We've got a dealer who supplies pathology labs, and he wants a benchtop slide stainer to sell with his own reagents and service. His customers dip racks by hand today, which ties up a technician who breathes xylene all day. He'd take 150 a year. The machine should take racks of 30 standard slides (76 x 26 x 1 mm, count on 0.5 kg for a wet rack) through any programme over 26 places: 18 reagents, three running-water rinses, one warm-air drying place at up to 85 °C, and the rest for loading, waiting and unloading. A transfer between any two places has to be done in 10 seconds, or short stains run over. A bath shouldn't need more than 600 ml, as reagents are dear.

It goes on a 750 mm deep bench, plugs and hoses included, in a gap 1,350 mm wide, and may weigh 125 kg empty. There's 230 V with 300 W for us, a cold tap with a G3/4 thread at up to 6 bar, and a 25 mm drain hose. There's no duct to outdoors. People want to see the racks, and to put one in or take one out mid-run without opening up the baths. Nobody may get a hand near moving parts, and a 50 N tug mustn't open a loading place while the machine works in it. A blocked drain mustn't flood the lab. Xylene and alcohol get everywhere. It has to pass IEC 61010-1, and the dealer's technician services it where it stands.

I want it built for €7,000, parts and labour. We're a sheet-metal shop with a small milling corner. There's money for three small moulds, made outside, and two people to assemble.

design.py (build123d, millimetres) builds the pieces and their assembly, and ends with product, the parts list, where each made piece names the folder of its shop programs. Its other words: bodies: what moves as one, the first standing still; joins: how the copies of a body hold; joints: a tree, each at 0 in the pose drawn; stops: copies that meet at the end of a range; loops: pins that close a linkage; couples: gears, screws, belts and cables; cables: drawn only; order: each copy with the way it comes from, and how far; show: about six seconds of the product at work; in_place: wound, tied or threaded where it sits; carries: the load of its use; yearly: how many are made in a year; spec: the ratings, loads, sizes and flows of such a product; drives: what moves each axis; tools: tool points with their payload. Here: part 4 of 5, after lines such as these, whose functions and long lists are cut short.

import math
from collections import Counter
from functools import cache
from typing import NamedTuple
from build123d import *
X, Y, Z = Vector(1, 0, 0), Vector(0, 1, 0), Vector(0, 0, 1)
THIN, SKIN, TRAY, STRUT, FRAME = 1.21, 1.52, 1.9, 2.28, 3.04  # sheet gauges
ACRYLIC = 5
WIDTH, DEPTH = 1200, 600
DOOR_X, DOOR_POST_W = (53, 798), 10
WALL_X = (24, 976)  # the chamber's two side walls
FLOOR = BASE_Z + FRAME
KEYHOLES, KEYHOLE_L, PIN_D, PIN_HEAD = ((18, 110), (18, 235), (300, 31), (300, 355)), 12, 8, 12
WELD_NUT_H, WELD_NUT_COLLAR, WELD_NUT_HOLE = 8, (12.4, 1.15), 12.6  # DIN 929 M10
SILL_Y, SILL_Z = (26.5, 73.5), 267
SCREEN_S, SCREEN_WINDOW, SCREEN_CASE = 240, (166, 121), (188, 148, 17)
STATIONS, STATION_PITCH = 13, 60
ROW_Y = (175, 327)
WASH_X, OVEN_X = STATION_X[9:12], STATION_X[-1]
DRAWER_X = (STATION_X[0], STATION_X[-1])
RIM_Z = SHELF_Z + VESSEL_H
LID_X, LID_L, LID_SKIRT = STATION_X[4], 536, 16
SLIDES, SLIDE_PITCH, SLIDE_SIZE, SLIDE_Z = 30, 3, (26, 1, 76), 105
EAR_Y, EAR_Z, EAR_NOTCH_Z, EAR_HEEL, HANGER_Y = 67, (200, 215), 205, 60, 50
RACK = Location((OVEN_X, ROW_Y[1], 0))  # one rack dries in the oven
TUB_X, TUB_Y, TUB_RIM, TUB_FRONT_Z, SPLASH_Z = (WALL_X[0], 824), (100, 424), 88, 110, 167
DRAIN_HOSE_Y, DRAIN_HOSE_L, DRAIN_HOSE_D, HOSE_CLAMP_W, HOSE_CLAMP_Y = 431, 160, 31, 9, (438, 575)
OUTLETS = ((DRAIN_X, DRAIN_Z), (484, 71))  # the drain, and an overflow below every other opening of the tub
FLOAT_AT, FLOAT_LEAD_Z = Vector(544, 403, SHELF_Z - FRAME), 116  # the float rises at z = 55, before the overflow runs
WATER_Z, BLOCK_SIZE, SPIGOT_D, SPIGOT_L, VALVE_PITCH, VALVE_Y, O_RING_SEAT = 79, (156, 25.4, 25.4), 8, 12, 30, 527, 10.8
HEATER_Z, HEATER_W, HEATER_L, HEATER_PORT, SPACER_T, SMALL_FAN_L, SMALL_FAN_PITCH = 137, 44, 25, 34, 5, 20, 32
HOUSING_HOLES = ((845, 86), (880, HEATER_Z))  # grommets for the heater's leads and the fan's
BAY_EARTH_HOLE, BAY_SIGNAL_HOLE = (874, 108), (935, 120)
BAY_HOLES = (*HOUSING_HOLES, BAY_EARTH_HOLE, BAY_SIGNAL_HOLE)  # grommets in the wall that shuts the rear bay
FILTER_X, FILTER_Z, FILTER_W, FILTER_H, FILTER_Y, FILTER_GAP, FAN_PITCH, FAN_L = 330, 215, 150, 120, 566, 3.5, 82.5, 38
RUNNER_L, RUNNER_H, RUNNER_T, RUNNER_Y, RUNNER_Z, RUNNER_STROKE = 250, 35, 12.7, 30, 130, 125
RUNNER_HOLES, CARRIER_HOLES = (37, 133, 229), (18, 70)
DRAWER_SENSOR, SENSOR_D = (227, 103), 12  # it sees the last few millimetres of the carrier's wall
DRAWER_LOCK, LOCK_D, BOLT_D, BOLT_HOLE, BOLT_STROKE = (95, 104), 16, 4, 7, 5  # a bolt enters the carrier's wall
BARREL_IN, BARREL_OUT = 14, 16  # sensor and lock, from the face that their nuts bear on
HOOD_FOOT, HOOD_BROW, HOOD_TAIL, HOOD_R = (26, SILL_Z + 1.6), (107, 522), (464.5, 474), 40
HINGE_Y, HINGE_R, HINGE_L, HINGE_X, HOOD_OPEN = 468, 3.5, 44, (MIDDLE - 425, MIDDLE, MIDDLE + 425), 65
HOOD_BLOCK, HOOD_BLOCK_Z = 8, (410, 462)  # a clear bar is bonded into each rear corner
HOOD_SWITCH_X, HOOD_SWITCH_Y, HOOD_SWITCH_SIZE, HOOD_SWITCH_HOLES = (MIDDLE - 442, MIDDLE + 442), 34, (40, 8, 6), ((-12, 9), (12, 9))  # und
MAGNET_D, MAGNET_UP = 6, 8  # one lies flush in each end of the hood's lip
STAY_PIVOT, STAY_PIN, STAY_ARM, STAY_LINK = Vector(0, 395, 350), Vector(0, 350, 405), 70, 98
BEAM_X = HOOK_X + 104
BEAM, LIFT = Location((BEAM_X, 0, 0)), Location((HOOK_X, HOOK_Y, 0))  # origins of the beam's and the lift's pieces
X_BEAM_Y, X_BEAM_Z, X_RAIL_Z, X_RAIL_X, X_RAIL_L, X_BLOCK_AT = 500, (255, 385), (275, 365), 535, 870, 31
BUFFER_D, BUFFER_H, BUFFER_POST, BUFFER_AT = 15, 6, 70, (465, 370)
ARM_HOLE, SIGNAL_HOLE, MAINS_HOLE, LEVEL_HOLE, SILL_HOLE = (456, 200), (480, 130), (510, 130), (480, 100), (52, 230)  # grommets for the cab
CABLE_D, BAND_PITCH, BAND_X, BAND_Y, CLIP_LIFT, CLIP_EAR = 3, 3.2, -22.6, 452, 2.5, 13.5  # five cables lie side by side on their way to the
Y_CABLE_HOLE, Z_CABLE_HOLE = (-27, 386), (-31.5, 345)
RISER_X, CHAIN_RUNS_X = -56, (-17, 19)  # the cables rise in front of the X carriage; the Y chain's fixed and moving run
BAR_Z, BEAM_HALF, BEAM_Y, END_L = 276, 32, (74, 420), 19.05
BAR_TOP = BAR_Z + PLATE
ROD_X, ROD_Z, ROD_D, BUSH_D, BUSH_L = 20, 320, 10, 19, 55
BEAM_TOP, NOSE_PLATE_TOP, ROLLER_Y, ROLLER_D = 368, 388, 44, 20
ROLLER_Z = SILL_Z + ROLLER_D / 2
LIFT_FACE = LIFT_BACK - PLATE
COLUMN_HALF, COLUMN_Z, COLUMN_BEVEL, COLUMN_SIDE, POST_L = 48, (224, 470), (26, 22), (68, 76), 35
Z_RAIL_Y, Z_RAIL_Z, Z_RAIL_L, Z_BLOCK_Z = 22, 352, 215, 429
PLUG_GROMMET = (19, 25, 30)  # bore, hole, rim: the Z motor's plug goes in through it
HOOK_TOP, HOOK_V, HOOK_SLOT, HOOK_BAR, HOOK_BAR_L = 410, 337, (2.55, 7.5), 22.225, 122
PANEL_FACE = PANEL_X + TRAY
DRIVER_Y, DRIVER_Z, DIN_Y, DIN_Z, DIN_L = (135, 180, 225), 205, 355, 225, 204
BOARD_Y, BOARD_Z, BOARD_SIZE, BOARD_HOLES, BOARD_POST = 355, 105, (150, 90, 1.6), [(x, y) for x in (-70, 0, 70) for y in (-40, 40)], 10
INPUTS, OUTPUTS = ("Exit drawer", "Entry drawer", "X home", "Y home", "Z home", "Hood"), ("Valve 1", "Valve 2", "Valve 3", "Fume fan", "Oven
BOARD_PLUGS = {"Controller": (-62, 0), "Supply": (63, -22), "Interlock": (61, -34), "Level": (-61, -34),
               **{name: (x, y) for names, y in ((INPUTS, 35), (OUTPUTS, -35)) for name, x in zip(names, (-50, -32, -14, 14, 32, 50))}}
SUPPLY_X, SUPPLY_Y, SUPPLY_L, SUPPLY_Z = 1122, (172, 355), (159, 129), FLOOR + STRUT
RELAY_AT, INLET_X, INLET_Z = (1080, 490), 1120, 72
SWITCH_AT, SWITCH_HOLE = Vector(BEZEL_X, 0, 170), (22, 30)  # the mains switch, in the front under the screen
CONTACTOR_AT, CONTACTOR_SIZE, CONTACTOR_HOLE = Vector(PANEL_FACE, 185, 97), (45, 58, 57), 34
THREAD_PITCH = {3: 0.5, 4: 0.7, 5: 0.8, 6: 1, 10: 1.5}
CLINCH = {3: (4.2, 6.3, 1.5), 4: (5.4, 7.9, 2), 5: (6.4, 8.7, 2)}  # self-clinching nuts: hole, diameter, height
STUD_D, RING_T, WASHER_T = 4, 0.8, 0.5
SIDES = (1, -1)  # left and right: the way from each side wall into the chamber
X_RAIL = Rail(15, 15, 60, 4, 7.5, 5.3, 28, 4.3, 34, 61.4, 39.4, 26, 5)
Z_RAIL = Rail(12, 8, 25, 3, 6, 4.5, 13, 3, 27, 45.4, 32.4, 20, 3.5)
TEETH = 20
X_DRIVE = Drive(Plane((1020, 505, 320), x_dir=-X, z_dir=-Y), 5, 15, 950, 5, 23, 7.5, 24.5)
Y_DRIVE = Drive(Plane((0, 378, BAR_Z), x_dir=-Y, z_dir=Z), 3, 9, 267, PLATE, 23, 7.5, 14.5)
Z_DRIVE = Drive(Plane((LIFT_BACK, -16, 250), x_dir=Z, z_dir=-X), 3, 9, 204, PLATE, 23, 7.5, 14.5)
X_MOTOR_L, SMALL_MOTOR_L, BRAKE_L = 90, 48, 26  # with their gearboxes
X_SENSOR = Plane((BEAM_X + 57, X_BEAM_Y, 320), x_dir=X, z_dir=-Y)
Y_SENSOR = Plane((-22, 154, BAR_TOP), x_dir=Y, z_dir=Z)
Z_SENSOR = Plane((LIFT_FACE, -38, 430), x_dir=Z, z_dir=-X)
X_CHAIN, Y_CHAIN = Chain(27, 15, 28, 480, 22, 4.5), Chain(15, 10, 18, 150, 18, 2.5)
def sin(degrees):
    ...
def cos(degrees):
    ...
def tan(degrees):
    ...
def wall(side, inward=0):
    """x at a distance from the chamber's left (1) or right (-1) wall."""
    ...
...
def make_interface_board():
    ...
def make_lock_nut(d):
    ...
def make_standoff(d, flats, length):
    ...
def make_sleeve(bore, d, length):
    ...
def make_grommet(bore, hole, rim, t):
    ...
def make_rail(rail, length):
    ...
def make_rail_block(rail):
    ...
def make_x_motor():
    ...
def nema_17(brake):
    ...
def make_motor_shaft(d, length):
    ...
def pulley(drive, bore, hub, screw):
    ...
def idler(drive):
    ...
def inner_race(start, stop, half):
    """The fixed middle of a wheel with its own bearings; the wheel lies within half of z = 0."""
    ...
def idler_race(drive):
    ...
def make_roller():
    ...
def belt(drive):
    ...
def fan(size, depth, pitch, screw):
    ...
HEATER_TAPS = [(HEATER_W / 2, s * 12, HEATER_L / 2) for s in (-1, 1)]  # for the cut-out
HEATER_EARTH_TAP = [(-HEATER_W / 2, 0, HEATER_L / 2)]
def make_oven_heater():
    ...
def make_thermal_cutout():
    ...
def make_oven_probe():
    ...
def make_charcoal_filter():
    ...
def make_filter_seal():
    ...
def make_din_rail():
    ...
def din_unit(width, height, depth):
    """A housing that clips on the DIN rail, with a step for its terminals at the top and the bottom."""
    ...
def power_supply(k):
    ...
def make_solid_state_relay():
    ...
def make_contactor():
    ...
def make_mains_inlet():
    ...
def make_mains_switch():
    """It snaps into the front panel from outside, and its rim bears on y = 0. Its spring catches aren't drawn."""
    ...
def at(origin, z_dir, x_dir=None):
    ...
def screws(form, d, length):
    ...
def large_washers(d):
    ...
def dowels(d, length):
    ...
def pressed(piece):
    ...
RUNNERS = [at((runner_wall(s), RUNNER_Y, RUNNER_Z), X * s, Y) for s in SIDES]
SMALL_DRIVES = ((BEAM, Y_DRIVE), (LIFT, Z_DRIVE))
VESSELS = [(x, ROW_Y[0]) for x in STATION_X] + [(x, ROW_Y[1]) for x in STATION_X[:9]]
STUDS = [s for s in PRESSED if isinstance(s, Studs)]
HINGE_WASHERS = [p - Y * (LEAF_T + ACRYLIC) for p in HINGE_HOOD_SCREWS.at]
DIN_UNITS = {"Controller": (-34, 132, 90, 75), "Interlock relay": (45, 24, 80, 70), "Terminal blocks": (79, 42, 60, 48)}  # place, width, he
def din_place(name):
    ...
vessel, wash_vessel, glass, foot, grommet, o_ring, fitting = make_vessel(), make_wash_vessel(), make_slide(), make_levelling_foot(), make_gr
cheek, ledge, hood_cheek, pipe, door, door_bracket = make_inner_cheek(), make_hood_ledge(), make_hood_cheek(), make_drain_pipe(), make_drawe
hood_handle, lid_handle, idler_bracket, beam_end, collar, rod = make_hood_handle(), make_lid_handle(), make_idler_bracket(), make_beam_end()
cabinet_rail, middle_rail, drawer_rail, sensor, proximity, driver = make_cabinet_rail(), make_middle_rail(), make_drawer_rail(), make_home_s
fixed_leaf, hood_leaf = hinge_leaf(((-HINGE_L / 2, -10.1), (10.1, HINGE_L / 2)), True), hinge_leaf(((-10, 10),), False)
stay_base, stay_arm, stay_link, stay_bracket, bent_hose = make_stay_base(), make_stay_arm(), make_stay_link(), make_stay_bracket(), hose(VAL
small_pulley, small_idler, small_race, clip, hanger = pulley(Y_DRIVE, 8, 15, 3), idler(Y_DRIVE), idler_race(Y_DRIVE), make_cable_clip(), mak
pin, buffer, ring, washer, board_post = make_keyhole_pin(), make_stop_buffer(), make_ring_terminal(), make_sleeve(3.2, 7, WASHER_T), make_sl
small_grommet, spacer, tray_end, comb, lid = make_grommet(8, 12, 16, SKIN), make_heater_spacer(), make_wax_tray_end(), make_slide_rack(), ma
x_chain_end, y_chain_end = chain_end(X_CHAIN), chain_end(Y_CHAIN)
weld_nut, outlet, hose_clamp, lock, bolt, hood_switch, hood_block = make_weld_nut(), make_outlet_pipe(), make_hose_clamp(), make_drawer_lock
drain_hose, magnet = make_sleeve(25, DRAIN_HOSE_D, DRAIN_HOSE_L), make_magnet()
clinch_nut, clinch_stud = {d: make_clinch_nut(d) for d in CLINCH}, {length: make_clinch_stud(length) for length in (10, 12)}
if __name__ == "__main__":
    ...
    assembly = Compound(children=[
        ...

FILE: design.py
        Location() * make_heater_cover(),  # Heater cover-1
        *[at(p - X * SPACER_T, X, Y) * spacer for p in (HEATER_AT, FAN_AT)],  # Heater spacer
        at(HEATER_AT, X, Y) * make_oven_heater(),  # Oven heater-1
        at(FAN_AT, X, Y) * fan(40, SMALL_FAN_L, SMALL_FAN_PITCH, 3),  # Oven fan-1
        at(CUTOUT_AT, Y, Z) * make_thermal_cutout(),  # Thermal cut-out-1
        at(PROBE_AT, Y) * make_oven_probe(),  # Oven probe-1
        *[RACK * Rotation(0, 0, turn) * comb for turn in (0, 180)],  # Slide rack
        *[RACK * Rotation(0, 0, turn) * hanger for turn in (0, 180)],  # Rack hanger
        *[Location((OVEN_X, ROW_Y[1] + SLIDE_PITCH * (k - (SLIDES - 1) / 2), SLIDE_Z)) * glass for k in range(SLIDES)],  # Glass slide
        Location((LID_X, ROW_Y[0], RIM_Z)) * lid,  # Front lid-1
        Location((LID_X, ROW_Y[1], RIM_Z)) * lid,  # Rear lid-1
        *[Location((LID_X, y, RIM_Z + THIN)) * lid_handle for y in ROW_Y],  # Lid handle
        Location((FILTER_X, FILTER_Y, FILTER_Z)) * make_filter_housing(),  # Filter housing-1
        Location((FILTER_X, FILTER_Y, FILTER_Z)) * make_charcoal_filter(),  # Charcoal filter-1

        Location((FILTER_X, FILTER_Y, FILTER_Z)) * make_filter_seal(),  # Filter seal-1
        Location((FILTER_X, DEPTH, FILTER_Z)) * make_filter_cover(),  # Filter cover-1
        at((FILTER_X, FILTER_Y, FILTER_Z), -Y, X) * fan(92, FAN_L, FAN_PITCH, 4),  # Extraction fan-1
        *[place * cabinet_rail for place in RUNNERS],  # Runner cabinet rail
        *[place * middle_rail for place in RUNNERS],  # Runner middle rail
        *[place * drawer_rail for place in RUNNERS],  # Runner drawer rail
        Location((DRAWER_X[0], 0, 0)) * make_exit_carrier(),  # Exit carrier-1
        Location((DRAWER_X[1], 0, 0)) * make_entry_carrier(),  # Entry carrier-1
        *[Location((x, 0, 0)) * door for x in DOOR_X],  # Drawer front
        *[Location((x, 0, 0)) * door_bracket for x in DRAWER_X],  # Door bracket
        at((runner_wall(1, -FRAME), *DRAWER_SENSOR), X) * proximity,  # Proximity switch-1
        at((runner_wall(-1, -FRAME), *DRAWER_SENSOR), -X) * proximity,  # Proximity switch-2
        *[at((runner_wall(s, -FRAME), *DRAWER_LOCK), X * s) * lock for s in SIDES],  # Drawer lock
        *[at((runner_wall(s, -FRAME), *DRAWER_LOCK), X * s) * bolt for s in SIDES],  # Lock bolt
        *[Location((x, HOOD_SWITCH_Y, SILL_Z - SKIN)) * hood_switch for x in HOOD_SWITCH_X],  # Hood switch
        *[at(p, -HOOD_OUT) * magnet for p in MAGNETS],  # Hood magnet
        Location() * make_hood(),  # Hood-1
        *[Location((x, 0, 0)) * hood_cheek for x in (WALL_X[0], WALL_X[1] - ACRYLIC)],  # Hood cheek
        *[Location((wall(s, ACRYLIC + HOOD_BLOCK / 2), HOOD_TAIL[0] - ACRYLIC - HOOD_BLOCK / 2, 0)) * hood_block for s in SIDES],  # Hood block
        *[plane.location * hood_handle for plane in HOOD_HANDLES],  # Hood handle
        *[at(HINGE_AT + X * x, STRIP_UP, X) * fixed_leaf for x in HINGE_X],  # Hinge fixed leaf
        *[at(HINGE_AT + X * x, Y, -X) * hood_leaf for x in HINGE_X],  # Hinge hood leaf
        *[at(p, way) * washer for places, way in ((HINGE_WASHERS, -Y), *[(s.at, s.way) for s in DOOR_SCREWS]) for p in places],  # Washer M3
        *[at(p - Y * WASHER_T, -Y) * make_lock_nut(3) for p in HINGE_WASHERS],  # Lock nut M3
        *[plane.location * stay_base for plane in STAY_BASES],  # Stay base
        *[stay_plane(s, STAY_PIVOT, ELBOW - STAY_PIVOT).location * stay_arm for s in SIDES],  # Stay arm
        *[stay_plane(s, ELBOW, STAY_PIN - ELBOW).location * stay_link for s in SIDES],  # Stay link
        *[stay_plane(s, STAY_PIN, Y).location * stay_bracket for s in SIDES],  # Stay bracket
        Location() * make_x_beam(),  # X beam-1
        *[at((X_RAIL_X, X_BEAM_Y, z), -Y, X) * make_rail(X_RAIL, X_RAIL_L) for z in X_RAIL_Z],  # X rail
        *[at((BEAM_X + s * X_BLOCK_AT, X_BEAM_Y, z), -Y, X) * make_rail_block(X_RAIL) for z in X_RAIL_Z for s in (-1, 1)],  # X rail block
        at((wall(1), *BUFFER_AT), X) * make_standoff(4, 7, BUFFER_POST),  # Buffer post-1
        *[at((wall(s, post), *BUFFER_AT), X * s) * buffer for s, post in zip(SIDES, (BUFFER_POST, 0))],  # Stop buffer
        Location() * make_x_motor_bracket(),  # X motor bracket-1
        X_DRIVE.place(0, 0, 0) * make_x_motor(),  # X motor-1
        X_DRIVE.place(0, 0, 0) * make_motor_shaft(10, 34),  # X motor shaft-1
        X_DRIVE.place(0, 0, X_DRIVE.mid) * pulley(X_DRIVE, 10, 20, 4),  # X pulley-1
        X_DRIVE.place(X_DRIVE.span, 0, X_DRIVE.mid) * idler(X_DRIVE),  # X idler-1
        X_DRIVE.place(X_DRIVE.span, 0, X_DRIVE.mid) * idler_race(X_DRIVE),  # X idler race-1
        X_DRIVE.place(0, 0, X_DRIVE.mid) * belt(X_DRIVE),  # X belt-1
        X_DRIVE.place(X_DRIVE.span, 0, X_DRIVE.deck) * make_x_idler_bracket(),  # X idler bracket-1
        *[origin * d.place(d.span, 0, d.deck) * idler_bracket for origin, d in SMALL_DRIVES],  # Idler bracket
        *[origin * plane.location * sensor for origin, plane in ((Location(), X_SENSOR), (BEAM, Y_SENSOR), (LIFT, Z_SENSOR))],  # Home sensor
        BEAM * make_x_carriage(),  # X carriage-1
        BEAM * make_x_belt_anchor(),  # X belt anchor-1
        BEAM * make_x_belt_keeper(),  # X belt keeper-1
        BEAM * make_x_chain_bracket(),  # X chain bracket-1
        *[origin * plane.location * x_chain_end for origin, plane in zip((Location(), BEAM), X_CHAIN_ENDS)],  # X chain end
        BEAM * make_tongue(),  # Tongue-1
        BEAM * make_beam_bar(),  # Beam bar-1
        *[BEAM * Location((0, y, 0)) * beam_end for y in END_Y],  # Beam end
        *[BEAM * at((s * ROD_X, BEAM_Y[0], ROD_Z), Y) * rod for s in (-1, 1)],  # Guide rod
        *[BEAM * at((ROD_X, y, ROD_Z), -Y, X) * collar for y in COLLAR_Y],  # Stop collar
        BEAM * make_nose_plate(),  # Nose plate-1
        BEAM * at((0, ROLLER_Y + TRAY + 4, ROLLER_Z), Y) * make_roller(),  # Roller-1
        BEAM * at((0, ROLLER_Y + TRAY + 4, ROLLER_Z), Y) * inner_race(-4, 4, 3),  # Roller race-1
        BEAM * at((0, ROLLER_Y + TRAY + 8, ROLLER_Z), Y) * make_lock_nut(5),  # Lock nut M5-1
        BEAM * make_beam_cover(),  # Beam cover-1
        BEAM * make_chain_shelf(),  # Chain shelf-1
        *[origin * plane.location * y_chain_end for origin, plane in zip((BEAM, LIFT), Y_CHAIN_ENDS)],  # Y chain end
        BEAM * Y_DRIVE.place(0, 0, 0) * Rotation(0, 0, 180) * nema_17(False),  # Y motor-1
        BEAM * Y_DRIVE.place(0, 0, 0) * make_motor_shaft(8, 29),  # Y motor shaft-1
        BEAM * Y_DRIVE.place(0, 0, Y_DRIVE.mid) * belt(Y_DRIVE),  # Y belt-1
        *[origin * d.place(0, 0, d.mid) * small_pulley for origin, d in SMALL_DRIVES],  # Small pulley
        *[origin * d.place(d.span, 0, d.mid) * small_idler for origin, d in SMALL_DRIVES],  # Small idler
        *[origin * d.place(d.span, 0, d.mid) * small_race for origin, d in SMALL_DRIVES],  # Small idler race
        LIFT * make_y_carriage(),  # Y carriage-1
        *[LIFT * at((BEAM_MIDDLE + s * ROD_X, -BUSH_L / 2, ROD_Z), Y) * make_sleeve(ROD_D + 0.04, BUSH_D, BUSH_L) for s in (-1, 1)],  # Ball bush
        LIFT * make_y_belt_anchor(),  # Y belt anchor-1
        LIFT * make_y_belt_keeper(),  # Y belt keeper-1
        LIFT * make_y_chain_bracket(),  # Y chain bracket-1
        LIFT * make_lift_plate(),  # Lift plate-1
        LIFT * at((LIFT_FACE, Z_RAIL_Y, Z_RAIL_Z), -X, Z) * make_rail(Z_RAIL, Z_RAIL_L),  # Z rail-1
        LIFT * at((LIFT_FACE, Z_RAIL_Y, Z_BLOCK_Z), -X, Z) * make_rail_block(Z_RAIL),  # Z rail block-1
        *[LIFT * at(p, X) * make_sleeve(4.2, 8, 10) for p in Z_STOP_SCREWS.at],  # Stop sleeve
        LIFT * Z_DRIVE.place(0, 0, 0) * nema_17(True),  # Z motor-1
        LIFT * Z_DRIVE.place(0, 0, 0) * make_motor_shaft(8, 29),  # Z motor shaft-1
        LIFT * Z_DRIVE.place(0, 0, Z_DRIVE.mid) * belt(Z_DRIVE),  # Z belt-1
        *[LIFT * at((LIFT_FACE, y, z), -X) * make_standoff(3, 5.5, POST_L) for y, z in POSTS],  # Cover post
        LIFT * make_column_cover(),  # Column cover-1
        LIFT * make_column_cap(),  # Column cap-1
        LIFT * make_column_cheek(),  # Column cheek-1
        LIFT * make_motor_cover(),  # Motor cover-1
        LIFT * at(Z_PLUG_AT, -Y) * make_grommet(*PLUG_GROMMET, THIN),  # Plug grommet-1
        LIFT * make_lift_arm(),  # Lift arm-1
        LIFT * make_z_belt_anchor(),  # Z belt anchor-1
        LIFT * make_z_belt_keeper(),  # Z belt keeper-1
        LIFT * make_hook(),  # Hook-1
        LIFT * make_hook_bar(),  # Hook bar-1
        *[at(p, Z, way) * clip for p, way in zip(CLIPS, CLIP_WAYS)],  # Cable clip
        Location() * make_electrics_panel(),  # Electrics panel-1
        *[at((PANEL_FACE, y, DRIVER_Z), X, Y) * driver for y in DRIVER_Y],  # Stepper driver
        at((PANEL_FACE, DIN_Y, DIN_Z), X, Y) * make_din_rail(),  # DIN rail-1
        din_place("Controller") * din_unit(*DIN_UNITS["Controller"][1:]),  # Controller-1
        din_place("Interlock relay") * din_unit(*DIN_UNITS["Interlock relay"][1:]),  # Interlock relay-1
        din_place("Terminal blocks") * din_unit(*DIN_UNITS["Terminal blocks"][1:]),  # Terminal blocks-1
        at(CONTACTOR_AT, X, Y) * make_contactor(),  # Drive contactor-1
        *[place * board_post for place in pressed("Board post")],  # Board post
        BOARD.location * make_interface_board(),  # Interface board-1
        Location() * make_supply_tray(),  # Supply tray-1
        Location((SUPPLY_X, SUPPLY_Y[0], SUPPLY_Z)) * power_supply(0),  # Motor supply-1
        Location((SUPPLY_X, SUPPLY_Y[1], SUPPLY_Z)) * power_supply(1),  # Control supply-1
        Location((*RELAY_AT, FLOOR)) * make_solid_state_relay(),  # Heater relay-1
        Location((INLET_X, DEPTH, INLET_Z)) * make_mains_inlet(),  # Mains inlet-1
        Location(SWITCH_AT) * make_mains_switch(),  # Mains switch-1
        *[plane.location * ring for plane in (*[earth.ring for earth in EARTHS.values()], HEATER_RING)],  # Earth terminal
        *[place * clinch_nut[3] for place in pressed("Clinch nut M3")],  # Clinch nut M3
        *[place * clinch_nut[4] for place in pressed("Clinch nut M4")],  # Clinch nut M4
        *[place * clinch_nut[5] for place in pressed("Clinch nut M5")],  # Clinch nut M5
        *[place * clinch_stud[10] for place in pressed("Clinch stud M4x10")],  # Clinch stud M4x10
        *[place * clinch_stud[12] for place in pressed("Clinch stud M4x12")],  # Clinch stud M4x12
        *[at(p + s.way * s.grip, s.way) * make_lock_nut(STUD_D) for s in STUDS for p in s.at],  # Lock nut M4
        *large_washers(3),  # Large washer M3
        *large_washers(4),  # Large washer M4
        *dowels(3, 10),  # Dowel 3x10
        *dowels(4, 12),  # Dowel 4x12
        *screws(BUTTON, 3, 4),  # Button screw M3x4
        *screws(BUTTON, 3, 5),  # Button screw M3x5
        *screws(BUTTON, 3, 6),  # Button screw M3x6
        *screws(BUTTON, 3, 8),  # Button screw M3x8
        *screws(BUTTON, 3, 10),  # Button screw M3x10
        *screws(BUTTON, 3, 12),  # Button screw M3x12
        *screws(BUTTON, 3, 16),  # Button screw M3x16
        *screws(BUTTON, 4, 6),  # Button screw M4x6
        *screws(BUTTON, 4, 8),  # Button screw M4x8
        *screws(BUTTON, 4, 10),  # Button screw M4x10
        *screws(BUTTON, 4, 12),  # Button screw M4x12
        *screws(BUTTON, 4, 16),  # Button screw M4x16
        *screws(BUTTON, 5, 8),  # Button screw M5x8
        *screws(BUTTON, 5, 18),  # Button screw M5x18
        *screws(BUTTON, 5, 20),  # Button screw M5x20
        *screws(BUTTON, 5, 30),  # Button screw M5x30
        *screws(BUTTON, 6, 12),  # Button screw M6x12
        *screws(CAP, 3, 10),  # Cap screw M3x10
        *screws(CAP, 3, 20),  # Cap screw M3x20
        *screws(CAP, 3, 30),  # Cap screw M3x30
        *screws(CAP, 3, 40),  # Cap screw M3x40
        *screws(CAP, 3, 60),  # Cap screw M3x60
        *screws(CAP, 4, 10),  # Cap screw M4x10
        *screws(CAP, 4, 14),  # Cap screw M4x14
        *screws(CAP, 4, 16),  # Cap screw M4x16
        *screws(CAP, 4, 45),  # Cap screw M4x45
        *screws(CAP, 5, 16),  # Cap screw M5x16
        *screws(CAP, 5, 20),  # Cap screw M5x20
        *screws(GRUB, 3, 4),  # Set screw M3x4
        *screws(GRUB, 4, 5),  # Set screw M4x5
        *screws(TAPPING, 2.2, 6.5),  # Tapping screw 2.2x6.5
        *screws(TAPPING, 2.9, 9.5),  # Tapping screw 2.9x9.5
    ])


# ---- The product

def copies(name, count):
    return [f"{name}-{k + 1}" for k in range(count)]


def made(name, material, finish, **more):
    return {name: {"folder": name.lower().replace(" ", "_"), "material": material, "finish": finish, **more}}


def all_made(material, finish, *names):
    return {key: entry for name in names for key, entry in made(name, material, finish).items()}


def bought(what, material, finish, grams, **more):
    return {"bought": what, "material": material, "finish": finish, "grams": grams, **more}


def thread(d, places, way, depth, male=False, pitch=None):
    return [{"male": male, "d": d, "pitch": pitch or THREAD_PITCH[d], "from": Vector(p), "to": Vector(p) + way * depth} for p in places]


def block_threads(rail):
    return thread(rail.screw, [(a, b, rail.top) for a, b in square(rail.holes)], -Z, rail.deep)


def pulley_thread(drive, d, bore, hub):
    return thread(d, [(bore / 2, 0, -drive.face / 2 - drive.hub / 2)], X, (hub - bore) / 2)


def standoff(d, length, grams):
    return bought(f"hexagon standoff, male and female, M{d} x {length}", "brass", "nickel", grams, threads=thread(d, [(0, 0, 0)], -Z, 6, True) + thread(d, [(0, 0, length)], -Z, 2 * d))


def standard(size, material="stainless steel 304"):
    return {"bought": size, "material": material, "finish": "stainless steel"}


def put(names, way, travel=40):
    return {"put": [names] if isinstance(names, str) else names, "from": way, "travel": travel}


def drive_in(*sets, clear_by=2):
    return [put(names, -s.way, s.length + clear_by) for s in sets for names in (s.washers, s.copies) if names]


def screw_down_rail(screws, blocks, along, covered_from):
    """The last screws go in while the rail's blocks are pushed aside."""
    covered = [name for name, p in zip(screws.copies, screws.at) if p.dot(along) > covered_from]
    return [put([name for name in screws.copies if name not in covered], -screws.way, 30), put(covered, -screws.way, 30) | {"aside": {name: along * -140 for name in blocks}}]


def group(name, *steps):
    return {"group": name, "steps": list(steps)}


def first(*names):
    return {"put": list(names)}


def clinch(sheet):
    """A sheet on the bench, and the nuts and studs that are pressed into it."""
    return [first(sheet), *[put(s.copies, -s.way if s.length else s.way, s.length + 3) for s in PRESSED if s.sheet == sheet]]


def fit(sheet, way, travel=40):
    return [group(sheet, *clinch(sheet)), put(f"@{sheet}", way, travel)]


def tighten(*sets):
    return [put(s.nuts, s.way, s.length) for s in sets]


def connect(*names):
    return [step for name in names for step in (put(f"Earth terminal-{list(EARTHS).index(name) + 1}", EARTHS[name].way, 12), *tighten(EARTHS[name]))]


def screws_on(body):
    return [name for s in FIXINGS + PRESSED + DOWELS if s.body == body for name in s.copies]


def hinge(name, on, at, axis, **more):
    return {"name": name, "type": "hinge", "on": on, "moves": name, "at": at, "axis": axis, **more}


def slide(name, on, moves, at, axis, travel, **more):
    return {"name": name, "type": "slide", "on": on, "moves": moves, "at": at, "axis": axis, "range": travel, **more}


def drive_train(axis, on, origin, drive):
    return [hinge(f"{axis} {wheel}", on, origin.position + drive.at(x, 0, drive.mid), drive.plane.z_dir) for wheel, x in (("pulley", 0), ("idler", drive.span))]


def belt_couples(axis, drive, sense, pulley_copy, idler_copy):
    belt_copy = f"{axis.upper()} belt-1"
    return [{"follows": f"{axis} pulley", "drive": axis, "ratio": sense * 360 / (TEETH * drive.pitch), "between": [pulley_copy, f"{axis.upper()} belt anchor-1"], "belt": belt_copy},
            {"follows": f"{axis} idler", "drive": f"{axis} pulley", "between": [idler_copy, pulley_copy], "belt": belt_copy}]


def drive_steps(drive, idler_sets, bracket, wheel, race):
    way = drive.plane.z_dir
    return [put(bracket, way), *drive_in(idler_sets[0]), put([wheel, race], way), *drive_in(idler_sets[1])]


def wind(belt_copy):
    return {"put": [belt_copy], "in_place": "wound"}


def chain_bracket(what, chain, grams):
    return bought(f"energy chain {what}, bend radius {chain.radius}, {chain.length} long: an end bracket with half of the links", "PA6-GF30", "black plastic", grams, threads=thread(3, chain.holes, Z, chain.floor))


X_MOTOR = "hybrid stepper motor NEMA 23, 56 long, 2.8 A, 1.2 N m, with socket and planetary gearbox 3:1, D shaft 10 on its own bearings, 300 N radial"
Y_MOTOR = "hybrid stepper motor NEMA 17, 20 long, 1 A, 0.14 N m, with socket and planetary gearbox 3.71:1, D shaft 8 on its own bearings, 150 N radial"
Z_MOTOR = f"{Y_MOTOR}, power-off brake 24 V 4 W 0.2 N m"
X_GUIDE = f"profile rail and carriage 15, standard, {X_RAIL_L} long, 11.4 kN"
Z_GUIDE = f"profile rail and carriage miniature 12, long, {Z_RAIL_L} long, 3.72 kN"
X_IDLER = "idler pulley HTD 5M, 20 teeth, on two sealed ball bearings, bore 5"

SMALL_IDLER = "idler pulley HTD 3M, 20 teeth, on two sealed ball bearings, bore 5"
ROLLER = "acetal track roller 5 x 20 x 6 on a sealed ball bearing"
RUNNER = "stainless telescopic ball slide 35 x 250, three rails, full extension, hold-in detent, 25 kg"
HINGE = "stainless butt hinge 44 x 36"
STAY = "friction lid stay, a one-way torque hinge with a folding arm, 3.5 N m against closing"
LOCK = "tubular locking solenoid M16 x 1, 30 long, 24 V 2 W continuous, bolt 4, stroke 5, spring return, sealed, with its diode and nut"
NEMA_17_THREADS = thread(3, [(a, b, 0) for a, b in square(31)], -Z, 4.5)
WHITE, BRUSHED, POLISHED = "#f1f2f3 paint", "stainless steel", "polished stainless steel"
STEEL, STAINLESS, HARDENED, ALUMINIUM = "steel DC01", "stainless steel 304", "stainless steel 420", "aluminium 6061-T6"
FRAME_VESSELS = [name for name in copies("Vessel", len(VESSELS)) if name not in ("Vessel-1", f"Vessel-{STATIONS}")]
GLASS, PINS, WASHERS = copies("Glass slide", SLIDES), copies("Keyhole pin", 2 * len(KEYHOLES)), copies("Washer M3", 10)
SIDE_PINS = (PINS[:len(KEYHOLES)], PINS[len(KEYHOLES):])
SPLASH_GROMMETS, HOUSING_GROMMETS, BAY_GROMMETS = (numbered("Small grommet", len(holes)) for holes in (SPLASH_HOLES, HOUSING_HOLES, BAY_HOLES))
WALL_GROMMETS, HOSE_CLAMPS = copies("Grommet", len(GROMMETS)), copies("Hose clamp", 2 * len(OUTLETS))
RACK_PICK = EAR_NOTCH_Z - HOOK_V  # lift position at which the hook touches the rack's ears


# ---- Cables

def laid(body, r, *corners):
    """Points and directions along straight runs that are joined by bends of radius r."""
    spots = [Vector(c) for c in corners]
    ways = [(b - a).normalized() for a, b in zip(spots, spots[1:])]
    setbacks = [0, *[r * tan(a.get_angle(b) / 2) for a, b in zip(ways, ways[1:])], 0]
    points = []
    for a, b, way, before, after in zip(spots, spots[1:], ways, setbacks, setbacks[1:]):
        ends = [a + way * before, b - way * after]
        points += [[body, p, way] for p in (ends if (ends[1] - ends[0]).dot(way) > 1 else ends[:1])]
    return points


def cable(d, colour, *corners, then=()):
    return {"d": d, "finish": f"{colour} plastic", "through": [*laid("frame", 3.4 * d, *corners), *then]}


def via(lane, start, stop):
    """Out of a terminal that faces +x, across the plane x = lane, and back along -x to stop."""
    start, stop = Vector(start), Vector(stop)
    room_to_turn = min(abs(stop.Y - start.Y), abs(stop.Z - start.Z)) > 36
    return [start, Vector(lane, start.Y, start.Z), *[Vector(lane, start.Y, stop.Z)] * room_to_turn, Vector(lane, stop.Y, stop.Z), stop]


def down_to(lane, start, stop, height):
    """Out of a terminal that faces +x, and down onto one that faces up."""
    return [start, Vector(lane, start.Y, start.Z), Vector(stop.X, stop.Y, height), stop]


def plug(name):
    return BOARD.from_local_coords((*BOARD_PLUGS[name], BOARD_SIZE[2]))


def terminal(name, k, top):
    place, width, height, depth = DIN_UNITS[name]
    return Vector(PANEL_FACE + 0.7 * depth, DIN_Y + place + 6 * (k - (width // 6 - 1) / 2), DIN_Z + (height - 12) * (top - 0.5))


def driver_plug(axis, z):
    return Vector(PANEL_FACE + 75, DRIVER_Y["zyx".index(axis)] + 4, DRIVER_Z + z)


def supply_terminal(k, n):
    return Vector(SUPPLY_X + 9.5 * n, SUPPLY_Y[k] + SUPPLY_L[k] / 2 - 7, SUPPLY_Z + 19)


def contactor_terminal(n, top):
    return CONTACTOR_AT + Vector(0.7 * CONTACTOR_SIZE[2], 8.5 * n, (CONTACTOR_SIZE[1] - 12) * (top - 0.5))


def relay_terminal(a, b):
    return Vector(RELAY_AT[0] + 14 * a, RELAY_AT[1] + 22 * b, FLOOR + 25)


def mains_wires(k, stop):
    """Pole k, of two: from the inlet to the mains switch's upper tab, and from its lower tab back to a terminal, both behind the electrics panel."""
    pin, lane, low = MAINS_IN[k], 995 + 6 * k, 70 - 6 * k
    upper, lower = [SWITCH_AT + Vector(12 * k - 6, 33, z) for z in (8, -8)]
    rear, front, near = 538 - 6 * k, 64 + 6 * k, 50 + 6 * k
    there = [pin, (pin.X, rear, pin.Z), (lane, rear, pin.Z), (lane, front, pin.Z), (upper.X, front, pin.Z), (upper.X, front, upper.Z), upper]
    back = [lower, (lower.X, near, lower.Z), (lower.X, near, low), (lane, near, low), (lane, pin.Y - 25, low), (pin.X, pin.Y - 25, low),
            (pin.X, pin.Y - 25, stop.Z), (pin.X, stop.Y, stop.Z), stop]
    return [cable(2.6, ("brown", "blue")[k], *corners) for corners in (there, back)]


def earth_lead(name, k, top, *corners):
    """From an earth terminal of the DIN rail to a stud's ring terminal."""
    start = terminal("Terminal blocks", k, top)
    return cable(2.6, "green", start, (Vector(corners[0]).X, start.Y, start.Z), *corners, ring_end(name))


def ring_end(name, beyond=0):
    return EARTHS[name].ring.from_local_coords((0, 18 + beyond, 2.5))


def in_hole(hole, k, x):
    """The place of cable k, of nine, in line with a grommet."""
    return Vector(x, hole[0] + 4.1 * (k // 3 - 1), hole[1] + 4.1 * (k % 3 - 1))


def field_cable(k, start, turn_x, *corners, d=CABLE_D, hole=SIGNAL_HOLE):
    """From the control column through a grommet of the bulkhead to a part under or behind the chamber."""
    return cable(d, "grey", *via(1118 + 4.2 * k, start, in_hole(hole, k, turn_x)), *corners)


def through_bay_wall(k):
    """Cable k, of three, behind and before the bay wall's signal grommet."""
    return [Vector(BAY_SIGNAL_HOLE[0] + 2 * cos(120 * k), y, BAY_SIGNAL_HOLE[1] + 2 * sin(120 * k)) for y in (TUB_Y[1] + 20, TUB_Y[1] - 13)]


def round_left_wall(k, x):
    """Up into lane k of the left upright's grommet, and out to x."""
    return [in_hole(LEVEL_HOLE, k, 800), in_hole(SIGNAL_HOLE, k, 740), in_hole(SIGNAL_HOLE, k, x)]


def barrel_lead(side, place, beyond):
    """On the lead of a drawer's sensor or lock, which leaves its outer end toward the rear."""
    return Vector(runner_wall(side, 3 - FRAME - BARREL_OUT), place[0] + beyond, place[1])


def hood_switch_lead(side):
    """From the grommet under the sill up into the outer end of a hood switch."""
    x, z = HOOD_SWITCH_X[side < 0] - side * (HOOD_SWITCH_SIZE[0] / 2 - 3), SILL_Z - SKIN - HOOD_SWITCH_SIZE[2]
    return [(x, *SILL_HOLE), (x, HOOD_SWITCH_Y, z - 14), (x, HOOD_SWITCH_Y, z)]


def in_chain(chain, end, x, across):
    """The place of a cable in a chain's end bracket, x from its links."""
    return end.from_local_coords((x, 0, chain.height / 2)) + across


def chain_links(chain, *ends):
    return {"d": chain.height, "finish": "black plastic",
            "through": [[body, origin.position + in_chain(chain, end, 0, Vector()), end.x_dir * way] for (body, origin, end), way in zip(ends, (-1, 1))]}


def arm_cable(k, start, on_beam, on_column=()):
    """Cable k of the band: along the trough, through the X chain, up and over the tongue; then on along the beam."""
    off, slot, (fixed_end, moving_end) = BAND_PITCH * (k - 2), (0, 1, 4, 7, 8)[k], X_CHAIN_ENDS
    fixed, held, out = CLIPS[0] + Vector(0, off, CLIP_LIFT), CLIPS[1] + Vector(off, 0, CLIP_LIFT), in_hole(ARM_HOLE, slot, 1012) + Y * 14
    mouth = in_chain(X_CHAIN, moving_end, 0, Y * off) + X * BEAM_X
    riser, turn = Vector(BEAM_X + RISER_X, fixed.Y, held.Z), Vector(held.X, fixed.Y, held.Z)
    beam = (laid("beam", CABLE_BEND, mouth, (riser.X, riser.Y, mouth.Z), riser, riser + X * 11) + laid("beam", CABLE_BEND + BAND_PITCH * k, riser + X * 14, turn, held)
            + laid("beam", CABLE_BEND, held - Y * 3, *[Vector(p) + X * BEAM_X for p in on_beam]))
    column = laid("column", CABLE_BEND, *[Vector(p) + LIFT.position for p in on_column]) if on_column else []
    return cable(CABLE_D, "black", *via(1160 + 4 * k, start, out), in_hole(ARM_HOLE, slot, 990), in_hole(ARM_HOLE, slot, 950), (900, fixed.Y, fixed.Z), fixed - X * 10,
                 *[in_chain(X_CHAIN, fixed_end, x, Y * off) for x in (X_CHAIN.end + 6, 0)], then=beam + column)


def lift_cable(k, start, *corners):
    """On along the chain shelf, through the Y chain and across the Y carriage to the column."""
    across, (fixed_end, moving_end) = Z * BAND_PITCH * (3 - k), Y_CHAIN_ENDS
    held, inlet = CLIPS[2] - LIFT.position + Vector(0, across.Z, CLIP_LIFT), in_chain(Y_CHAIN, fixed_end, 0, across)
    return arm_cable(k, start, [(BAND_X + BAND_PITCH * (k - 2), 426, BAND_Z), (inlet.X, 400, inlet.Z), inlet],
                     [*[in_chain(Y_CHAIN, moving_end, x, across) for x in (0, Y_CHAIN.end + 4)], (BEAM_MIDDLE + CHAIN_RUNS_X[1], held.Y, held.Z), (corners[0][0], held.Y, held.Z), *corners])


BAND_Z, LIFT_BAND_Z = CLIPS[1].Z + CLIP_LIFT, CLIPS[2].Z + CLIP_LIFT
MAINS_IN = [Vector(INLET_X + x, DEPTH - 50, INLET_Z + 10) for x in (-8, 0, 8)]
SCREEN_PLUGS = [[BEZEL.from_local_coords((x, SCREEN_S, z)) for z in (-40, -10)] for x in (-7, 7)]
SOCKET_AT, CABLE_BEND = 6 - SMALL_MOTOR_L, 9.2
Z_SOCKET, HEATER_LEADS = Z_DRIVE.at(0, 24, SOCKET_AT), [Vector(HOUSING_HOLES[0][0] + s * 1.5, 480, HOUSING_HOLES[0][1]) for s in (-1, 1)]
CUTOUT_TABS, HEATER_UNDER = [CUTOUT_AT + Vector(s * 5, 19, 0) for s in (-1, 1)], HEATER_Z - HEATER_W / 2

# Rails
#   230 V, 1.3 A: inlet (two 10 A fuses, filter) > two-pole mains switch at the front > terminal blocks > control supply, heater, and through the drive contactor the motor supply.
#   Earth: inlet > its own stud on the base > a second stud > terminal blocks > both supplies, bulkhead, heater housing, shell, right side and rear panel;
#     a second stud in the housing > the heater's block.
#   230 V, 0.65 A, in silicone wire: terminal blocks > heater relay > thermal cut-out on the heater's block > oven heater with its thermal fuse > neutral.
#   36 V, 4.3 A: motor supply > X, Y and Z drivers. No contact lies in it, and the supply's soft start charges the drivers.
#     X brakes with 0.4 J, which lifts 1000 uF to 46 V; the drivers bear 50.
#   24 V, 4.5 A: control supply > controller, interlock relay, drawer locks, touch screen, and the interface board behind its 3.15 A fuse.
#   24 V to the Z brake: board > third contact of the interlock relay > board. 24 V to the valves: board > level switch > board.
# Two hood switches and two drawer sensors hold the interlock relay; either end of the hood's lip drops it within 7 mm of lift.
# Its first contact feeds the contactor, whose mirror contact it watches, and its second the drivers' enable: each stops all three drives, and the brake falls on Z.
# Both drawers are bolted while the arm moves or the hook is down in one. They are free only while the next transfer is further off than a loading and the homing take.
# The buzzer sounds in time; if a drawer is still open then, the arm waits for it, and then homes.
# The machine has no stop button: the hood and the mains switch stop it. Water that rises in the tub shuts the valves without the controller.
# Drives: X 1.65 A, Y and Z 1 A a phase, each on a 4.2 A driver; open loop, homed on a fork sensor. At full speed X needs 27 V. Load to rotor inertia: X 7:1, Y 10:1.
# Controller outputs, all 16: step and direction (6), driver enable, three valves, fume fan, oven fan, Z brake, buzzer (on the interface board), heater relay, drawer locks.
# Controller inputs, 11 of 16: three home sensors, two drawers, the interlock relay's signal contact, valve rail, oven fan tacho, three driver alarms.
# An alarm drops the brake, and the heater runs only while its fan turns and the hood is shut. The oven probe has the Pt100 input.
CABLES = [
    *[wire for k, stop in enumerate((terminal("Terminal blocks", 4, False), terminal("Terminal blocks", 3, False))) for wire in mains_wires(k, stop)],
    cable(2.6, "green", MAINS_IN[2], MAINS_IN[2] - Y * 12, ring_end("inlet", 12) + Vector(6, 0, 28), ring_end("inlet", 17), ring_end("inlet")),
    earth_lead("base", 6, False, ring_end("base", 34)),
    earth_lead("bulkhead", 6, True, (1076, 545, 249), ring_end("bulkhead", 31)),
    earth_lead("oven", 5, False, (1100, MAINS_HOLE[0] + 1.5, 201), *[(x, MAINS_HOLE[0] + 1.5, MAINS_HOLE[1] + 4.5) for x in (1100, 900)], (BAY_EARTH_HOLE[0], 470, BAY_EARTH_HOLE[1]), ring_end("oven", 35)),
    earth_lead("shell", 2, True, (1145, 583, 262), ring_end("shell", 44)),
    earth_lead("side", 1, True, (1153, 500, 262), ring_end("side", 30)),
    earth_lead("rear", 5, True, (1079, 480, 275), ring_end("rear", 57)),
    cable(2.6, "green", HEATER_RING.from_local_coords((0, 18, 2.5)), ring_end("heater")),
    cable(5, "grey", *via(1104, terminal("Terminal blocks", 0, True), contactor_terminal(-1, True))),
    cable(5, "grey", *down_to(1103, contactor_terminal(-1, False), supply_terminal(0, -2), 74)),
    cable(2.6, "green", *down_to(1099, terminal("Terminal blocks", 2, False), supply_terminal(0, -1), 90)),
    cable(5, "grey", *down_to(1087, terminal("Terminal blocks", 1, False), supply_terminal(1, -3), 90)),
    cable(2.6, "brown", *down_to(1094, terminal("Terminal blocks", 4, True), relay_terminal(1, 1), 100)),
    cable(2.6, "brown", relay_terminal(-1, 1), *[(x, MAINS_HOLE[0] + 2, MAINS_HOLE[1]) for x in (RELAY_AT[0] - 14, 930)], (880, MAINS_HOLE[0] + 2, HEATER_LEADS[0].Z), HEATER_LEADS[0],
          HEATER_LEADS[0] - Y * 95, CUTOUT_TABS[0] + Y * 17, CUTOUT_TABS[0]),
    cable(2, "brown", CUTOUT_TABS[1], CUTOUT_TABS[1] + Y * 10, *[(CUTOUT_TABS[1].X, y, HEATER_UNDER - 9) for y in (CUTOUT_TABS[1].Y + 10, ROW_Y[1])], (CUTOUT_TABS[1].X, ROW_Y[1], HEATER_UNDER)),
    cable(2.6, "blue", *via(1086, terminal("Terminal blocks", 3, True), (1086, MAINS_HOLE[0] - 2, DIN_Z))[:3], *[(x, MAINS_HOLE[0] - 2, MAINS_HOLE[1] + 3) for x in (1086, 930)],
          (883, MAINS_HOLE[0] - 2, HEATER_LEADS[1].Z), HEATER_LEADS[1], *[(HEATER_LEADS[1].X, ROW_Y[1], z) for z in (HEATER_LEADS[1].Z, HEATER_UNDER)]),
    cable(4, "yellow", *via(1150, terminal("Interlock relay", 0, False), contactor_terminal(2, True))),
    cable(4, "yellow", *via(1177, terminal("Interlock relay", 1, False), terminal("Controller", 17, False))),
    *[cable(4, "red", *down_to(supply_terminal(0, k + 1).X, driver_plug(axis, -38), supply_terminal(0, k + 1), 90)) for k, axis in enumerate("xyz")],
    cable(4, "red", *via(1112, terminal("Controller", 21, False), (1112, 380, 100))[:3], (1112, 412, 100), supply_terminal(1, 3) + Z * 59, supply_terminal(1, 3)),
    cable(4, "red", plug("Supply"), plug("Supply") + X * 28, plug("Supply") + Vector(58, 8, 0), supply_terminal(1, 1) + Z * 32, supply_terminal(1, 1)),
    *[cable(4, colour, *via(1125 + 10 * k, terminal("Controller", 4 + k, True), SCREEN_PLUGS[k][0])[:2], *SCREEN_PLUGS[k]) for k, colour in enumerate(("red", "grey"))],
    *[cable(4, "grey", *via(1125 + 5 * k, terminal("Controller", k, True), driver_plug(axis, 24))) for k, axis in enumerate("xyz")],
    cable(4, "grey", *via(1090, terminal("Controller", 3, False), plug("Controller"))),
    *[cable(CABLE_D, "grey", *via(1121 + 5 * k, terminal("Interlock relay", k + 1, True), plug(name))) for k, name in enumerate(("Interlock", "Hood"))],
    *[cable(CABLE_D, "grey", *via(1096 + 4 * k, terminal("Interlock relay", k + 2, False), plug(name))) for k, name in enumerate(INPUTS[:2])],
    cable(CABLE_D, "grey", *down_to(1108, terminal("Controller", 13, False), relay_terminal(1, -1), 60)),
    cable(5, "black", *via(1192, driver_plug("x", -20), X_DRIVE.at(0, 80, 7 - X_MOTOR_L)), X_DRIVE.at(0, 34, 7 - X_MOTOR_L)),
    cable(4, "grey", *via(1116, terminal("Interlock relay", 0, True), (1116, *SILL_HOLE))[:3], *hood_switch_lead(-1)),
    field_cable(1, terminal("Interlock relay", 3, True), 830, *round_left_wall(1, 4.5), (4.5, 330, 215), (4.5, *SILL_HOLE), *hood_switch_lead(1), d=4, hole=LEVEL_HOLE),
    field_cable(0, terminal("Controller", 15, False), 830, *round_left_wall(0, 8), barrel_lead(1, DRAWER_LOCK, 80) + Z * 20, barrel_lead(1, DRAWER_LOCK, 40), barrel_lead(1, DRAWER_LOCK, LOCK_D / 2), d=4, hole=LEVEL_HOLE),
    field_cable(2, terminal("Controller", 14, False), BAY_SIGNAL_HOLE[0] + 5, *through_bay_wall(0), (BAY_SIGNAL_HOLE[0] + 5, DRAWER_LOCK[0] + 40, DRAWER_LOCK[1]),
                barrel_lead(-1, DRAWER_LOCK, 40), barrel_lead(-1, DRAWER_LOCK, LOCK_D / 2), d=4, hole=LEVEL_HOLE),
    *[cable(2, "red", *via(1113, plug("Level") + Y * apart, (640, LEVEL_HOLE[0] + apart, LEVEL_HOLE[1])), *[(FLOAT_AT.X - apart, y, FLOAT_LEAD_Z) for y in (LEVEL_HOLE[0] + apart, FLOAT_AT.Y)],
            FLOAT_AT + Vector(-apart, 0, 8)) for apart in (-1.25, 1.25)],
    field_cable(0, terminal("Interlock relay", 3, False), BAY_SIGNAL_HOLE[0], *through_bay_wall(2), (BAY_SIGNAL_HOLE[0], DRAWER_SENSOR[0] + 35, DRAWER_SENSOR[1]),
                barrel_lead(-1, DRAWER_SENSOR, 35), barrel_lead(-1, DRAWER_SENSOR, SENSOR_D / 2)),
    field_cable(1, plug("Oven fan"), HOUSING_HOLES[1][0], *[(HOUSING_HOLES[1][0], y, HOUSING_HOLES[1][1]) for y in (445, ROW_Y[1] + 20)], d=4),
    field_cable(2, terminal("Controller", 10, False), BAY_SIGNAL_HOLE[0], *through_bay_wall(1), (PROBE_AT.X, through_bay_wall(1)[1].Y, PROBE_AT.Z), PROBE_AT + Y * 5),
    field_cable(3, terminal("Interlock relay", 2, False), 4.5, barrel_lead(1, DRAWER_SENSOR, 60), barrel_lead(1, DRAWER_SENSOR, SENSOR_D / 2)),
    field_cable(4, plug("Fume fan"), 420, (FILTER_X + 30, FILTER_Y - 12, SIGNAL_HOLE[1]), (FILTER_X + 30, FILTER_Y - 12, FILTER_Z - 46), d=4),
    field_cable(5, plug("X home"), X_SENSOR.origin.X, (X_SENSOR.origin.X, 530, 200), X_SENSOR.origin + Y * 30, X_SENSOR.origin),
    *[field_cable(6 + k, plug(f"Valve {k + 1}"), x + 80, (x, 557, 150), (x, 557, WATER_Z + 40), d=4) for k, x in enumerate(WASH_X[1] + VALVE_PITCH * n for n in (-1, 0, 1))],
    arm_cable(0, plug("Y home"), [(-29, 378, BAND_Z), (-29, 378, BAR_TOP + 1.6), (-29, 185, BAR_TOP + 1.6), Y_SENSOR.origin + Vector(-4, 12, 1.6)]),
    arm_cable(1, driver_plug("y", -20), [(BAND_X - BAND_PITCH, Y_CABLE_HOLE[1] + 4, BAND_Z), (-28, Y_CABLE_HOLE[1] + 2, 320), (*Y_CABLE_HOLE, 290), (*Y_CABLE_HOLE, 265), (-35, 383, 255), *[(x, 382, BAR_Z + SOCKET_AT) for x in (-35, -24)]]),
    lift_cable(2, driver_plug("z", -20), (69.5, 42, LIFT_BAND_Z), (69.5, 42, 268), (78, 22, Z_SOCKET.Z + 2), Z_SOCKET + Vector(2, 14, 2), Z_SOCKET + Vector(2, 0, 2)),
    lift_cable(3, plug("Brake"), (69.5, 38.5, LIFT_BAND_Z), (69.5, 38.5, 264), (78, 19, Z_SOCKET.Z - 2), Z_SOCKET + Vector(-2, 11, -2), Z_SOCKET + Vector(-2, 0, -2)),
    lift_cable(4, plug("Z home"), (76.5, -2, LIFT_BAND_Z), (76.5, *Z_CABLE_HOLE), (LIFT_FACE - 7, *Z_CABLE_HOLE), (LIFT_FACE - 2, Z_CABLE_HOLE[0] - 1, 400), Z_SENSOR.origin + Vector(-2, 4.5, -12)),
    chain_links(X_CHAIN, ("frame", Location(), X_CHAIN_ENDS[0]), (*ON_BEAM, X_CHAIN_ENDS[1])),
    chain_links(Y_CHAIN, (*ON_BEAM, Y_CHAIN_ENDS[0]), (*ON_COLUMN, Y_CHAIN_ENDS[1])),
]

product = {
    "name": "ATS200 automatic tissue stainer",
    "yearly": 150,
    "pieces": {
        **all_made(STEEL, WHITE, "Left side", "Right side", "Left frame", "Right frame", "Front panel", "Door post", "Left cap", "Column top", "Inner cheek", "Hood ledge", "Top strip", "Rear panel", "Drawer front", "Door bracket", "Filter housing", "Filter cover", "Base"),
        **all_made(STEEL, "zinc steel", "Runner stand", "Lower liner rail", "Upper liner rail", "Cable trough", "Electrics panel", "Supply tray", "X motor bracket"),
        **all_made(STAINLESS, BRUSHED, "Left upright", "Bulkhead", "Front liner", "Left liner", "Right liner", "Deck", "Lower back wall", "Upper back wall", "Exit carrier", "Entry carrier"),
        **all_made(STAINLESS, BRUSHED, "Tub", "Tub end", "Splash wall", "Drain pipe", "Vessel shelf", "Wax tray", "Wax tray end", "Heater housing", "Air nozzle", "Heater cover"),
        **all_made(STAINLESS, BRUSHED, "Outlet pipe", "Bay wall"),
        **all_made(STAINLESS, BRUSHED, "Idler bracket", "X idler bracket", "X belt keeper", "Y belt keeper", "Z belt keeper", "X chain bracket", "Y chain bracket", "Chain shelf"),
        **made("Front lid", STAINLESS, BRUSHED, folder="bath_lid"),
        **made("Rear lid", STAINLESS, BRUSHED, folder="bath_lid"),
        **all_made(STAINLESS, POLISHED, "Nose plate", "Beam cover", "Column cover", "Column cap", "Column cheek", "Motor cover", "Lift arm", "Hook"),
        **all_made(STAINLESS, "black paint", "Oven heater wall", "Oven wall", "Oven floor", "Air plenum", "Plenum end", "Plenum probe end", "Rack hanger"),
        **all_made(ALUMINIUM, "aluminium", "X beam", "X carriage", "Tongue", "Beam bar", "Beam end", "Stop collar", "Y carriage", "Lift plate", "Hook bar"),
        **all_made("aluminium 6063-T6", "aluminium", "Hood handle", "Lid handle"),
        **all_made("acrylic", "clear", "Hood", "Hood cheek", "Hood block"),
        **all_made("foam", "black rubber", "Bezel gasket", "Screen gasket"),  # closed-cell NBR, self-adhesive
        **all_made("PP", "#eeeee4 plastic", "Vessel", "Wash vessel"),
        **made("Slide rack", "PP-GF30", "black plastic"),
        **all_made("PA12", "black plastic", "X belt anchor", "Y belt anchor", "Z belt anchor"),
        **made("Screen bezel", "PA12", WHITE),
        **made("Heater spacer", "phenolic laminate", "brown plastic"),
        **made("Wash block", "brass C360", "nickel"),
        **made("Interface board", "FR4", "green"),

        **{s.piece: standard(f"{s.form} {s.size}") for s in FIXINGS},
        **{s.piece: standard(f"ISO2338 {s.d}x{s.length}") for s in DOWELS},
        **{f"Clinch nut M{d}": standard(f"CLINCH M{d}", HARDENED) for d in CLINCH},
        **{s.piece: standard(f"STUD M{STUD_D}x{s.length}", HARDENED) for s in STUDS},
        **{f"Lock nut M{d}": standard(f"ISO10511 M{d}") for d in (3, 4, 5)},
        "Board post": standard(f"STANDOFF M3x{BOARD_POST}"),
        "Washer M3": standard("ISO7089 M3"),
        "Thin nut M10": {"bought": "ISO4035 M10"},
        **{f"Large washer M{d}": bought(f"heavy washer DIN 7349 M{d}", STAINLESS, BRUSHED, grams) for d, grams in ((3, 0.45), (4, 1.25))},
        "Weld nut M10": bought("hexagon weld nut DIN 929 M10", "steel", WHITE, 9.6, threads=thread(10, [(0, 0, -WELD_NUT_COLLAR[1])], Z, WELD_NUT_H)),
        "Keyhole pin": bought("headed weld pin 8 x 2, head 12, for keyholes", "steel", WHITE, 2.1),
        "Levelling foot": bought("low levelling foot, fixed base M10 x 30, base 40 x 10, 150 kg", "steel", "black plastic", 45, threads=thread(10, [(0, 0, 10)], Z, 30, True)),
        "Grommet": bought("rubber grommet 16 in a 19 hole", "rubber", "black rubber", 1.5),
        "Small grommet": bought("rubber grommet 8 in a 12 hole, NBR", "rubber NBR", "black rubber", 0.7),
        "Plug grommet": bought("rubber grommet 19 in a 25 hole, NBR", "rubber NBR", "black rubber", 1.8),
        **{f"{hand} wall seal": bought("self-adhesive closed-cell sponge angle 6.5 x 6.5 x 3.5, NBR, 580 long", "foam", "grey rubber", 3) for hand in ("Left", "Right")},
        "Nozzle seal": bought("silicone grommet for a 32 tube in a 36 hole, 200 C", "silicone rubber", "red rubber", 2.2),
        "Drain hose": bought(f"drain hose 25 x {DRAIN_HOSE_D}, NBR, {DRAIN_HOSE_L} long", "rubber NBR", "black rubber", 52),
        "Hose clamp": bought("stainless worm-drive hose clamp 25 to 40, 9 wide", STAINLESS, BRUSHED, 16),
        "X chain end": chain_bracket("15 x 27", X_CHAIN, 50),
        "Y chain end": chain_bracket("10 x 15", Y_CHAIN, 8),
        "Cable clip": bought("flat cable clamp 17 x 3, for one M3 screw", "PA6", "white plastic", 0.6),
        "Cover post": standoff(3, POST_L, 7.3),
        "Buffer post": standoff(4, BUFFER_POST, 25),
        "Stop buffer": bought("rubber stop buffer 15 x 6 on a steel plate with one stud M4 x 6", "rubber NR", "black rubber", 4, threads=thread(4, [(0, 0, 0)], -Z, 6, True)),
        "Stop sleeve": bought("stainless spacer sleeve 4.2 x 8 x 10", STAINLESS, BRUSHED, 2.9),
        "X rail": bought(X_GUIDE, "bearing steel", "ground steel", 1260),
        "X rail block": bought(X_GUIDE, "bearing steel", "ground steel", 180, threads=block_threads(X_RAIL)),
        "Z rail": bought(Z_GUIDE, "stainless bearing steel", "ground steel", 140),
        "Z rail block": bought(Z_GUIDE, "stainless bearing steel", "ground steel", 54, threads=block_threads(Z_RAIL)),
        "Guide rod": bought("hardened and ground stainless shaft 10 h6 x 346", "stainless steel 420", "ground steel", 213),
        "Ball bush": bought("stainless linear ball bush 10 x 19 x 55, long, sealed, 588 N", "stainless bearing steel", "ground steel", 60),
        "X motor": bought(X_MOTOR, "laminated steel", "black paint", 1300),
        "X motor shaft": bought(X_MOTOR, "stainless steel 303", "ground steel", 31),
        "Y motor": bought(Y_MOTOR, "laminated steel", "black paint", 330, threads=NEMA_17_THREADS),
        "Y motor shaft": bought(Y_MOTOR, "stainless steel 303", "ground steel", 18),
        "Z motor": bought(Z_MOTOR, "laminated steel", "black paint", 500, threads=NEMA_17_THREADS),
        "Z motor shaft": bought(Z_MOTOR, "stainless steel 303", "ground steel", 18),
        "X pulley": bought("timing pulley HTD 5M, 20 teeth, 15 mm belt, bore 10, hub 20 with one set screw", "aluminium 6061", "aluminium", 40, threads=pulley_thread(X_DRIVE, 4, 10, 20)),
        "Small pulley": bought("timing pulley HTD 3M, 20 teeth, 9 mm belt, bore 8, hub 15 with one set screw", "aluminium 6061", "aluminium", 10, threads=pulley_thread(Y_DRIVE, 3, 8, 15)),
        "X idler": bought(X_IDLER, "aluminium 6061", "aluminium", 40),
        "X idler race": bought(X_IDLER, "stainless bearing steel", "ground steel", 15),
        "Small idler": bought(SMALL_IDLER, "aluminium 6061", "aluminium", 6),
        "Small idler race": bought(SMALL_IDLER, "stainless bearing steel", "ground steel", 9),
        "Roller": bought(ROLLER, "acetal (POM)", "white plastic", 2),
        "Roller race": bought(ROLLER, "stainless steel 420", "ground steel", 4.5),
        **{f"{axis} belt": bought(f"endless timing belt round-tooth {d.pitch} mm, {d.width} wide, glass cords, {2 * d.span + TEETH * d.pitch} long", "rubber", "black rubber", grams, flexible=True) for axis, d, grams in (("X", X_DRIVE, 120), ("Y", Y_DRIVE, 14), ("Z", Z_DRIVE, 11))},
        "Home sensor": bought("slotted photoelectric sensor 24 V, 5 mm gap", "PBT", "black plastic", 3),
        "Proximity switch": bought("fail-safe inductive safety sensor M12 x 1, two monitored channels and a signal output, 4 mm range, 24 V, with its nut", "brass", "nickel", 22,
                                   threads=thread(SENSOR_D, [(0, 0, 0)], Z, BARREL_IN, True, 1)),
        "Drawer lock": bought(LOCK, "steel", "nickel", 40, threads=thread(LOCK_D, [(0, 0, 0)], Z, BARREL_IN, True, 1)),
        "Lock bolt": bought(LOCK, HARDENED, "ground steel", 1.4),
        "Hood switch": bought("magnetic safety switch, two sealed reed channels 24 V, on within 9 mm of its magnet and off from 14", "PBT", "black plastic", 8),
        "Hood magnet": bought(f"neodymium disc magnet {MAGNET_D} x {ACRYLIC}, nickel plated", "neodymium", "nickel", 1.1),
        "Level switch": bought("stainless float switch M10 x 1 in a slosh shield, sealed reed contact 24 V 1 A that opens as the float rises", "stainless steel 316", BRUSHED, 45, threads=thread(10, [(0, 0, 0)], Z, 8, True, 1)),
        "Runner cabinet rail": bought(RUNNER, STAINLESS, BRUSHED, 92),
        "Runner middle rail": bought(RUNNER, STAINLESS, BRUSHED, 88),
        "Runner drawer rail": bought(RUNNER, STAINLESS, BRUSHED, 70, threads=thread(4, [(x, 0, RUNNER_T) for x in CARRIER_HOLES], -Z, 4)),
        "Hinge fixed leaf": bought(HINGE, STAINLESS, BRUSHED, 14),
        "Hinge hood leaf": bought(HINGE, STAINLESS, BRUSHED, 11),
        "Stay base": bought(STAY, STAINLESS, POLISHED, 50),
        "Stay arm": bought(STAY, STAINLESS, POLISHED, 23),
        "Stay link": bought(STAY, STAINLESS, POLISHED, 29),
        "Stay bracket": bought(STAY, STAINLESS, POLISHED, 28, threads=thread(4, [(s * 15, 0, ACRYLIC) for s in (-1, 1)], Z, 5)),
        "Water valve": bought("triple solenoid water valve 24 V 5 W, G3/4 inlet with strainer and non-return valve, 1 l/min flow regulator at each outlet, 10 bar", "PA6-GF30", "grey plastic", 330,
                              threads=thread(4, [(s * 22.5, 0, 0) for s in (-1, 1)], -Y, 10) + thread(26.44, [(0, 23, 0)], -Y, 12, True, 1.814)),
        "Push-in fitting": bought("push-in fitting M10 x 1 for 8 mm tube, with its seal and a non-return valve", "brass", "nickel", 14, threads=thread(10, [(0, 0, 0)], -Z, 7, True, 1)),
        "Middle hose": bought("polyurethane hose 8 x 5, 195 long", "TPU", "blue plastic", 7),
        "Outer hose": bought("polyurethane hose 8 x 5, 203 long", "TPU", "blue plastic", 7),
        "O-ring": bought("O-ring 7.65 x 1.78 FKM", "rubber FKM", "black rubber", 0.1),
        # About 6 m3/h pass 0.027 m2 of fins (2.3 W/K). For air at 85 C the block stands at 115 C, and at full power at 130 C.
        "Oven heater": bought("finned PTC air heater 230 V 150 W, fins at 1.5 pitch, insulated element, with earth thread and thermal fuse 192 C", "aluminium", "aluminium", 70,
                              threads=thread(3, HEATER_TAPS, -X, 4) + thread(4, HEATER_EARTH_TAP, X, 6)),
        "Oven fan": bought("fan 40 x 40 x 20, 24 V 2 W, 15 m3/h, 80 Pa, with tacho", "PBT", "black plastic", 30),
        "Thermal cut-out": bought("ceramic bimetal disc thermostat 160 C, opens when hot and resets itself, thermal cut-out 250 V 10 A", "ceramic", "white plastic", 8),
        "Oven probe": bought(f"air temperature sensor Pt100, sheath 2 x {PROBE_L}, M3 thread", STAINLESS, BRUSHED, 2, threads=thread(3, [(0, 0, 0)], -Z, PROBE_THREAD, True)),
        "Extraction fan": bought(f"fan 92 x 92 x {FAN_L}, brushless, 24 V 12 W, 170 m3/h, 150 Pa", "PBT", "black plastic", 190),  # 30 m3/h through the charcoal, at 100 Pa
        "Charcoal filter": bought("activated charcoal filter cartridge 145 x 115 x 29, with a grip", "activated carbon", "black plastic", 230),
        "Filter seal": bought("self-adhesive closed-cell foam tape 10 x 5, NBR", "foam", "black rubber", 2.5),
        "Glass slide": bought("microscope slide 76 x 26 x 1", "glass", "clear", 4.9, prop=True),
        "Touch screen": bought("touch screen panel 8 inch, 24 V 6 W", "glass", "#45444a plastic", 600),
        "Stepper driver": bought("stepper driver 20 to 50 V, 1 to 4.2 A peak, with enable input and alarm output", "aluminium", "black paint", 230),
        "DIN rail": bought(f"DIN rail 35 x 7.5, {DIN_L} long", "zinc steel", "zinc steel", 68),
        "Controller": bought("PLC 24 V 8 W, three pulse axes, 16 inputs, 16 outputs, one Pt100 input, with its DIN rail clip", "PC-ABS V0", "grey plastic", 520),
        "Interlock relay": bought("safety relay 24 V for four two-channel sensors, with feedback input, three contacts 6 A and a signal contact, with its DIN rail clip", "PA6 V0", "yellow plastic", 180),
        "Drive contactor": bought("mini contactor 9 A AC-3, makes 110 A, with mirror contact, coil 24 V 3 W with suppressor", "PA6 V0", "grey plastic", 225),
        "Terminal blocks": bought("terminal block set 2.5 mm2, L, N and earth, with its DIN rail clip", "PA6 V0", "grey plastic", 60),
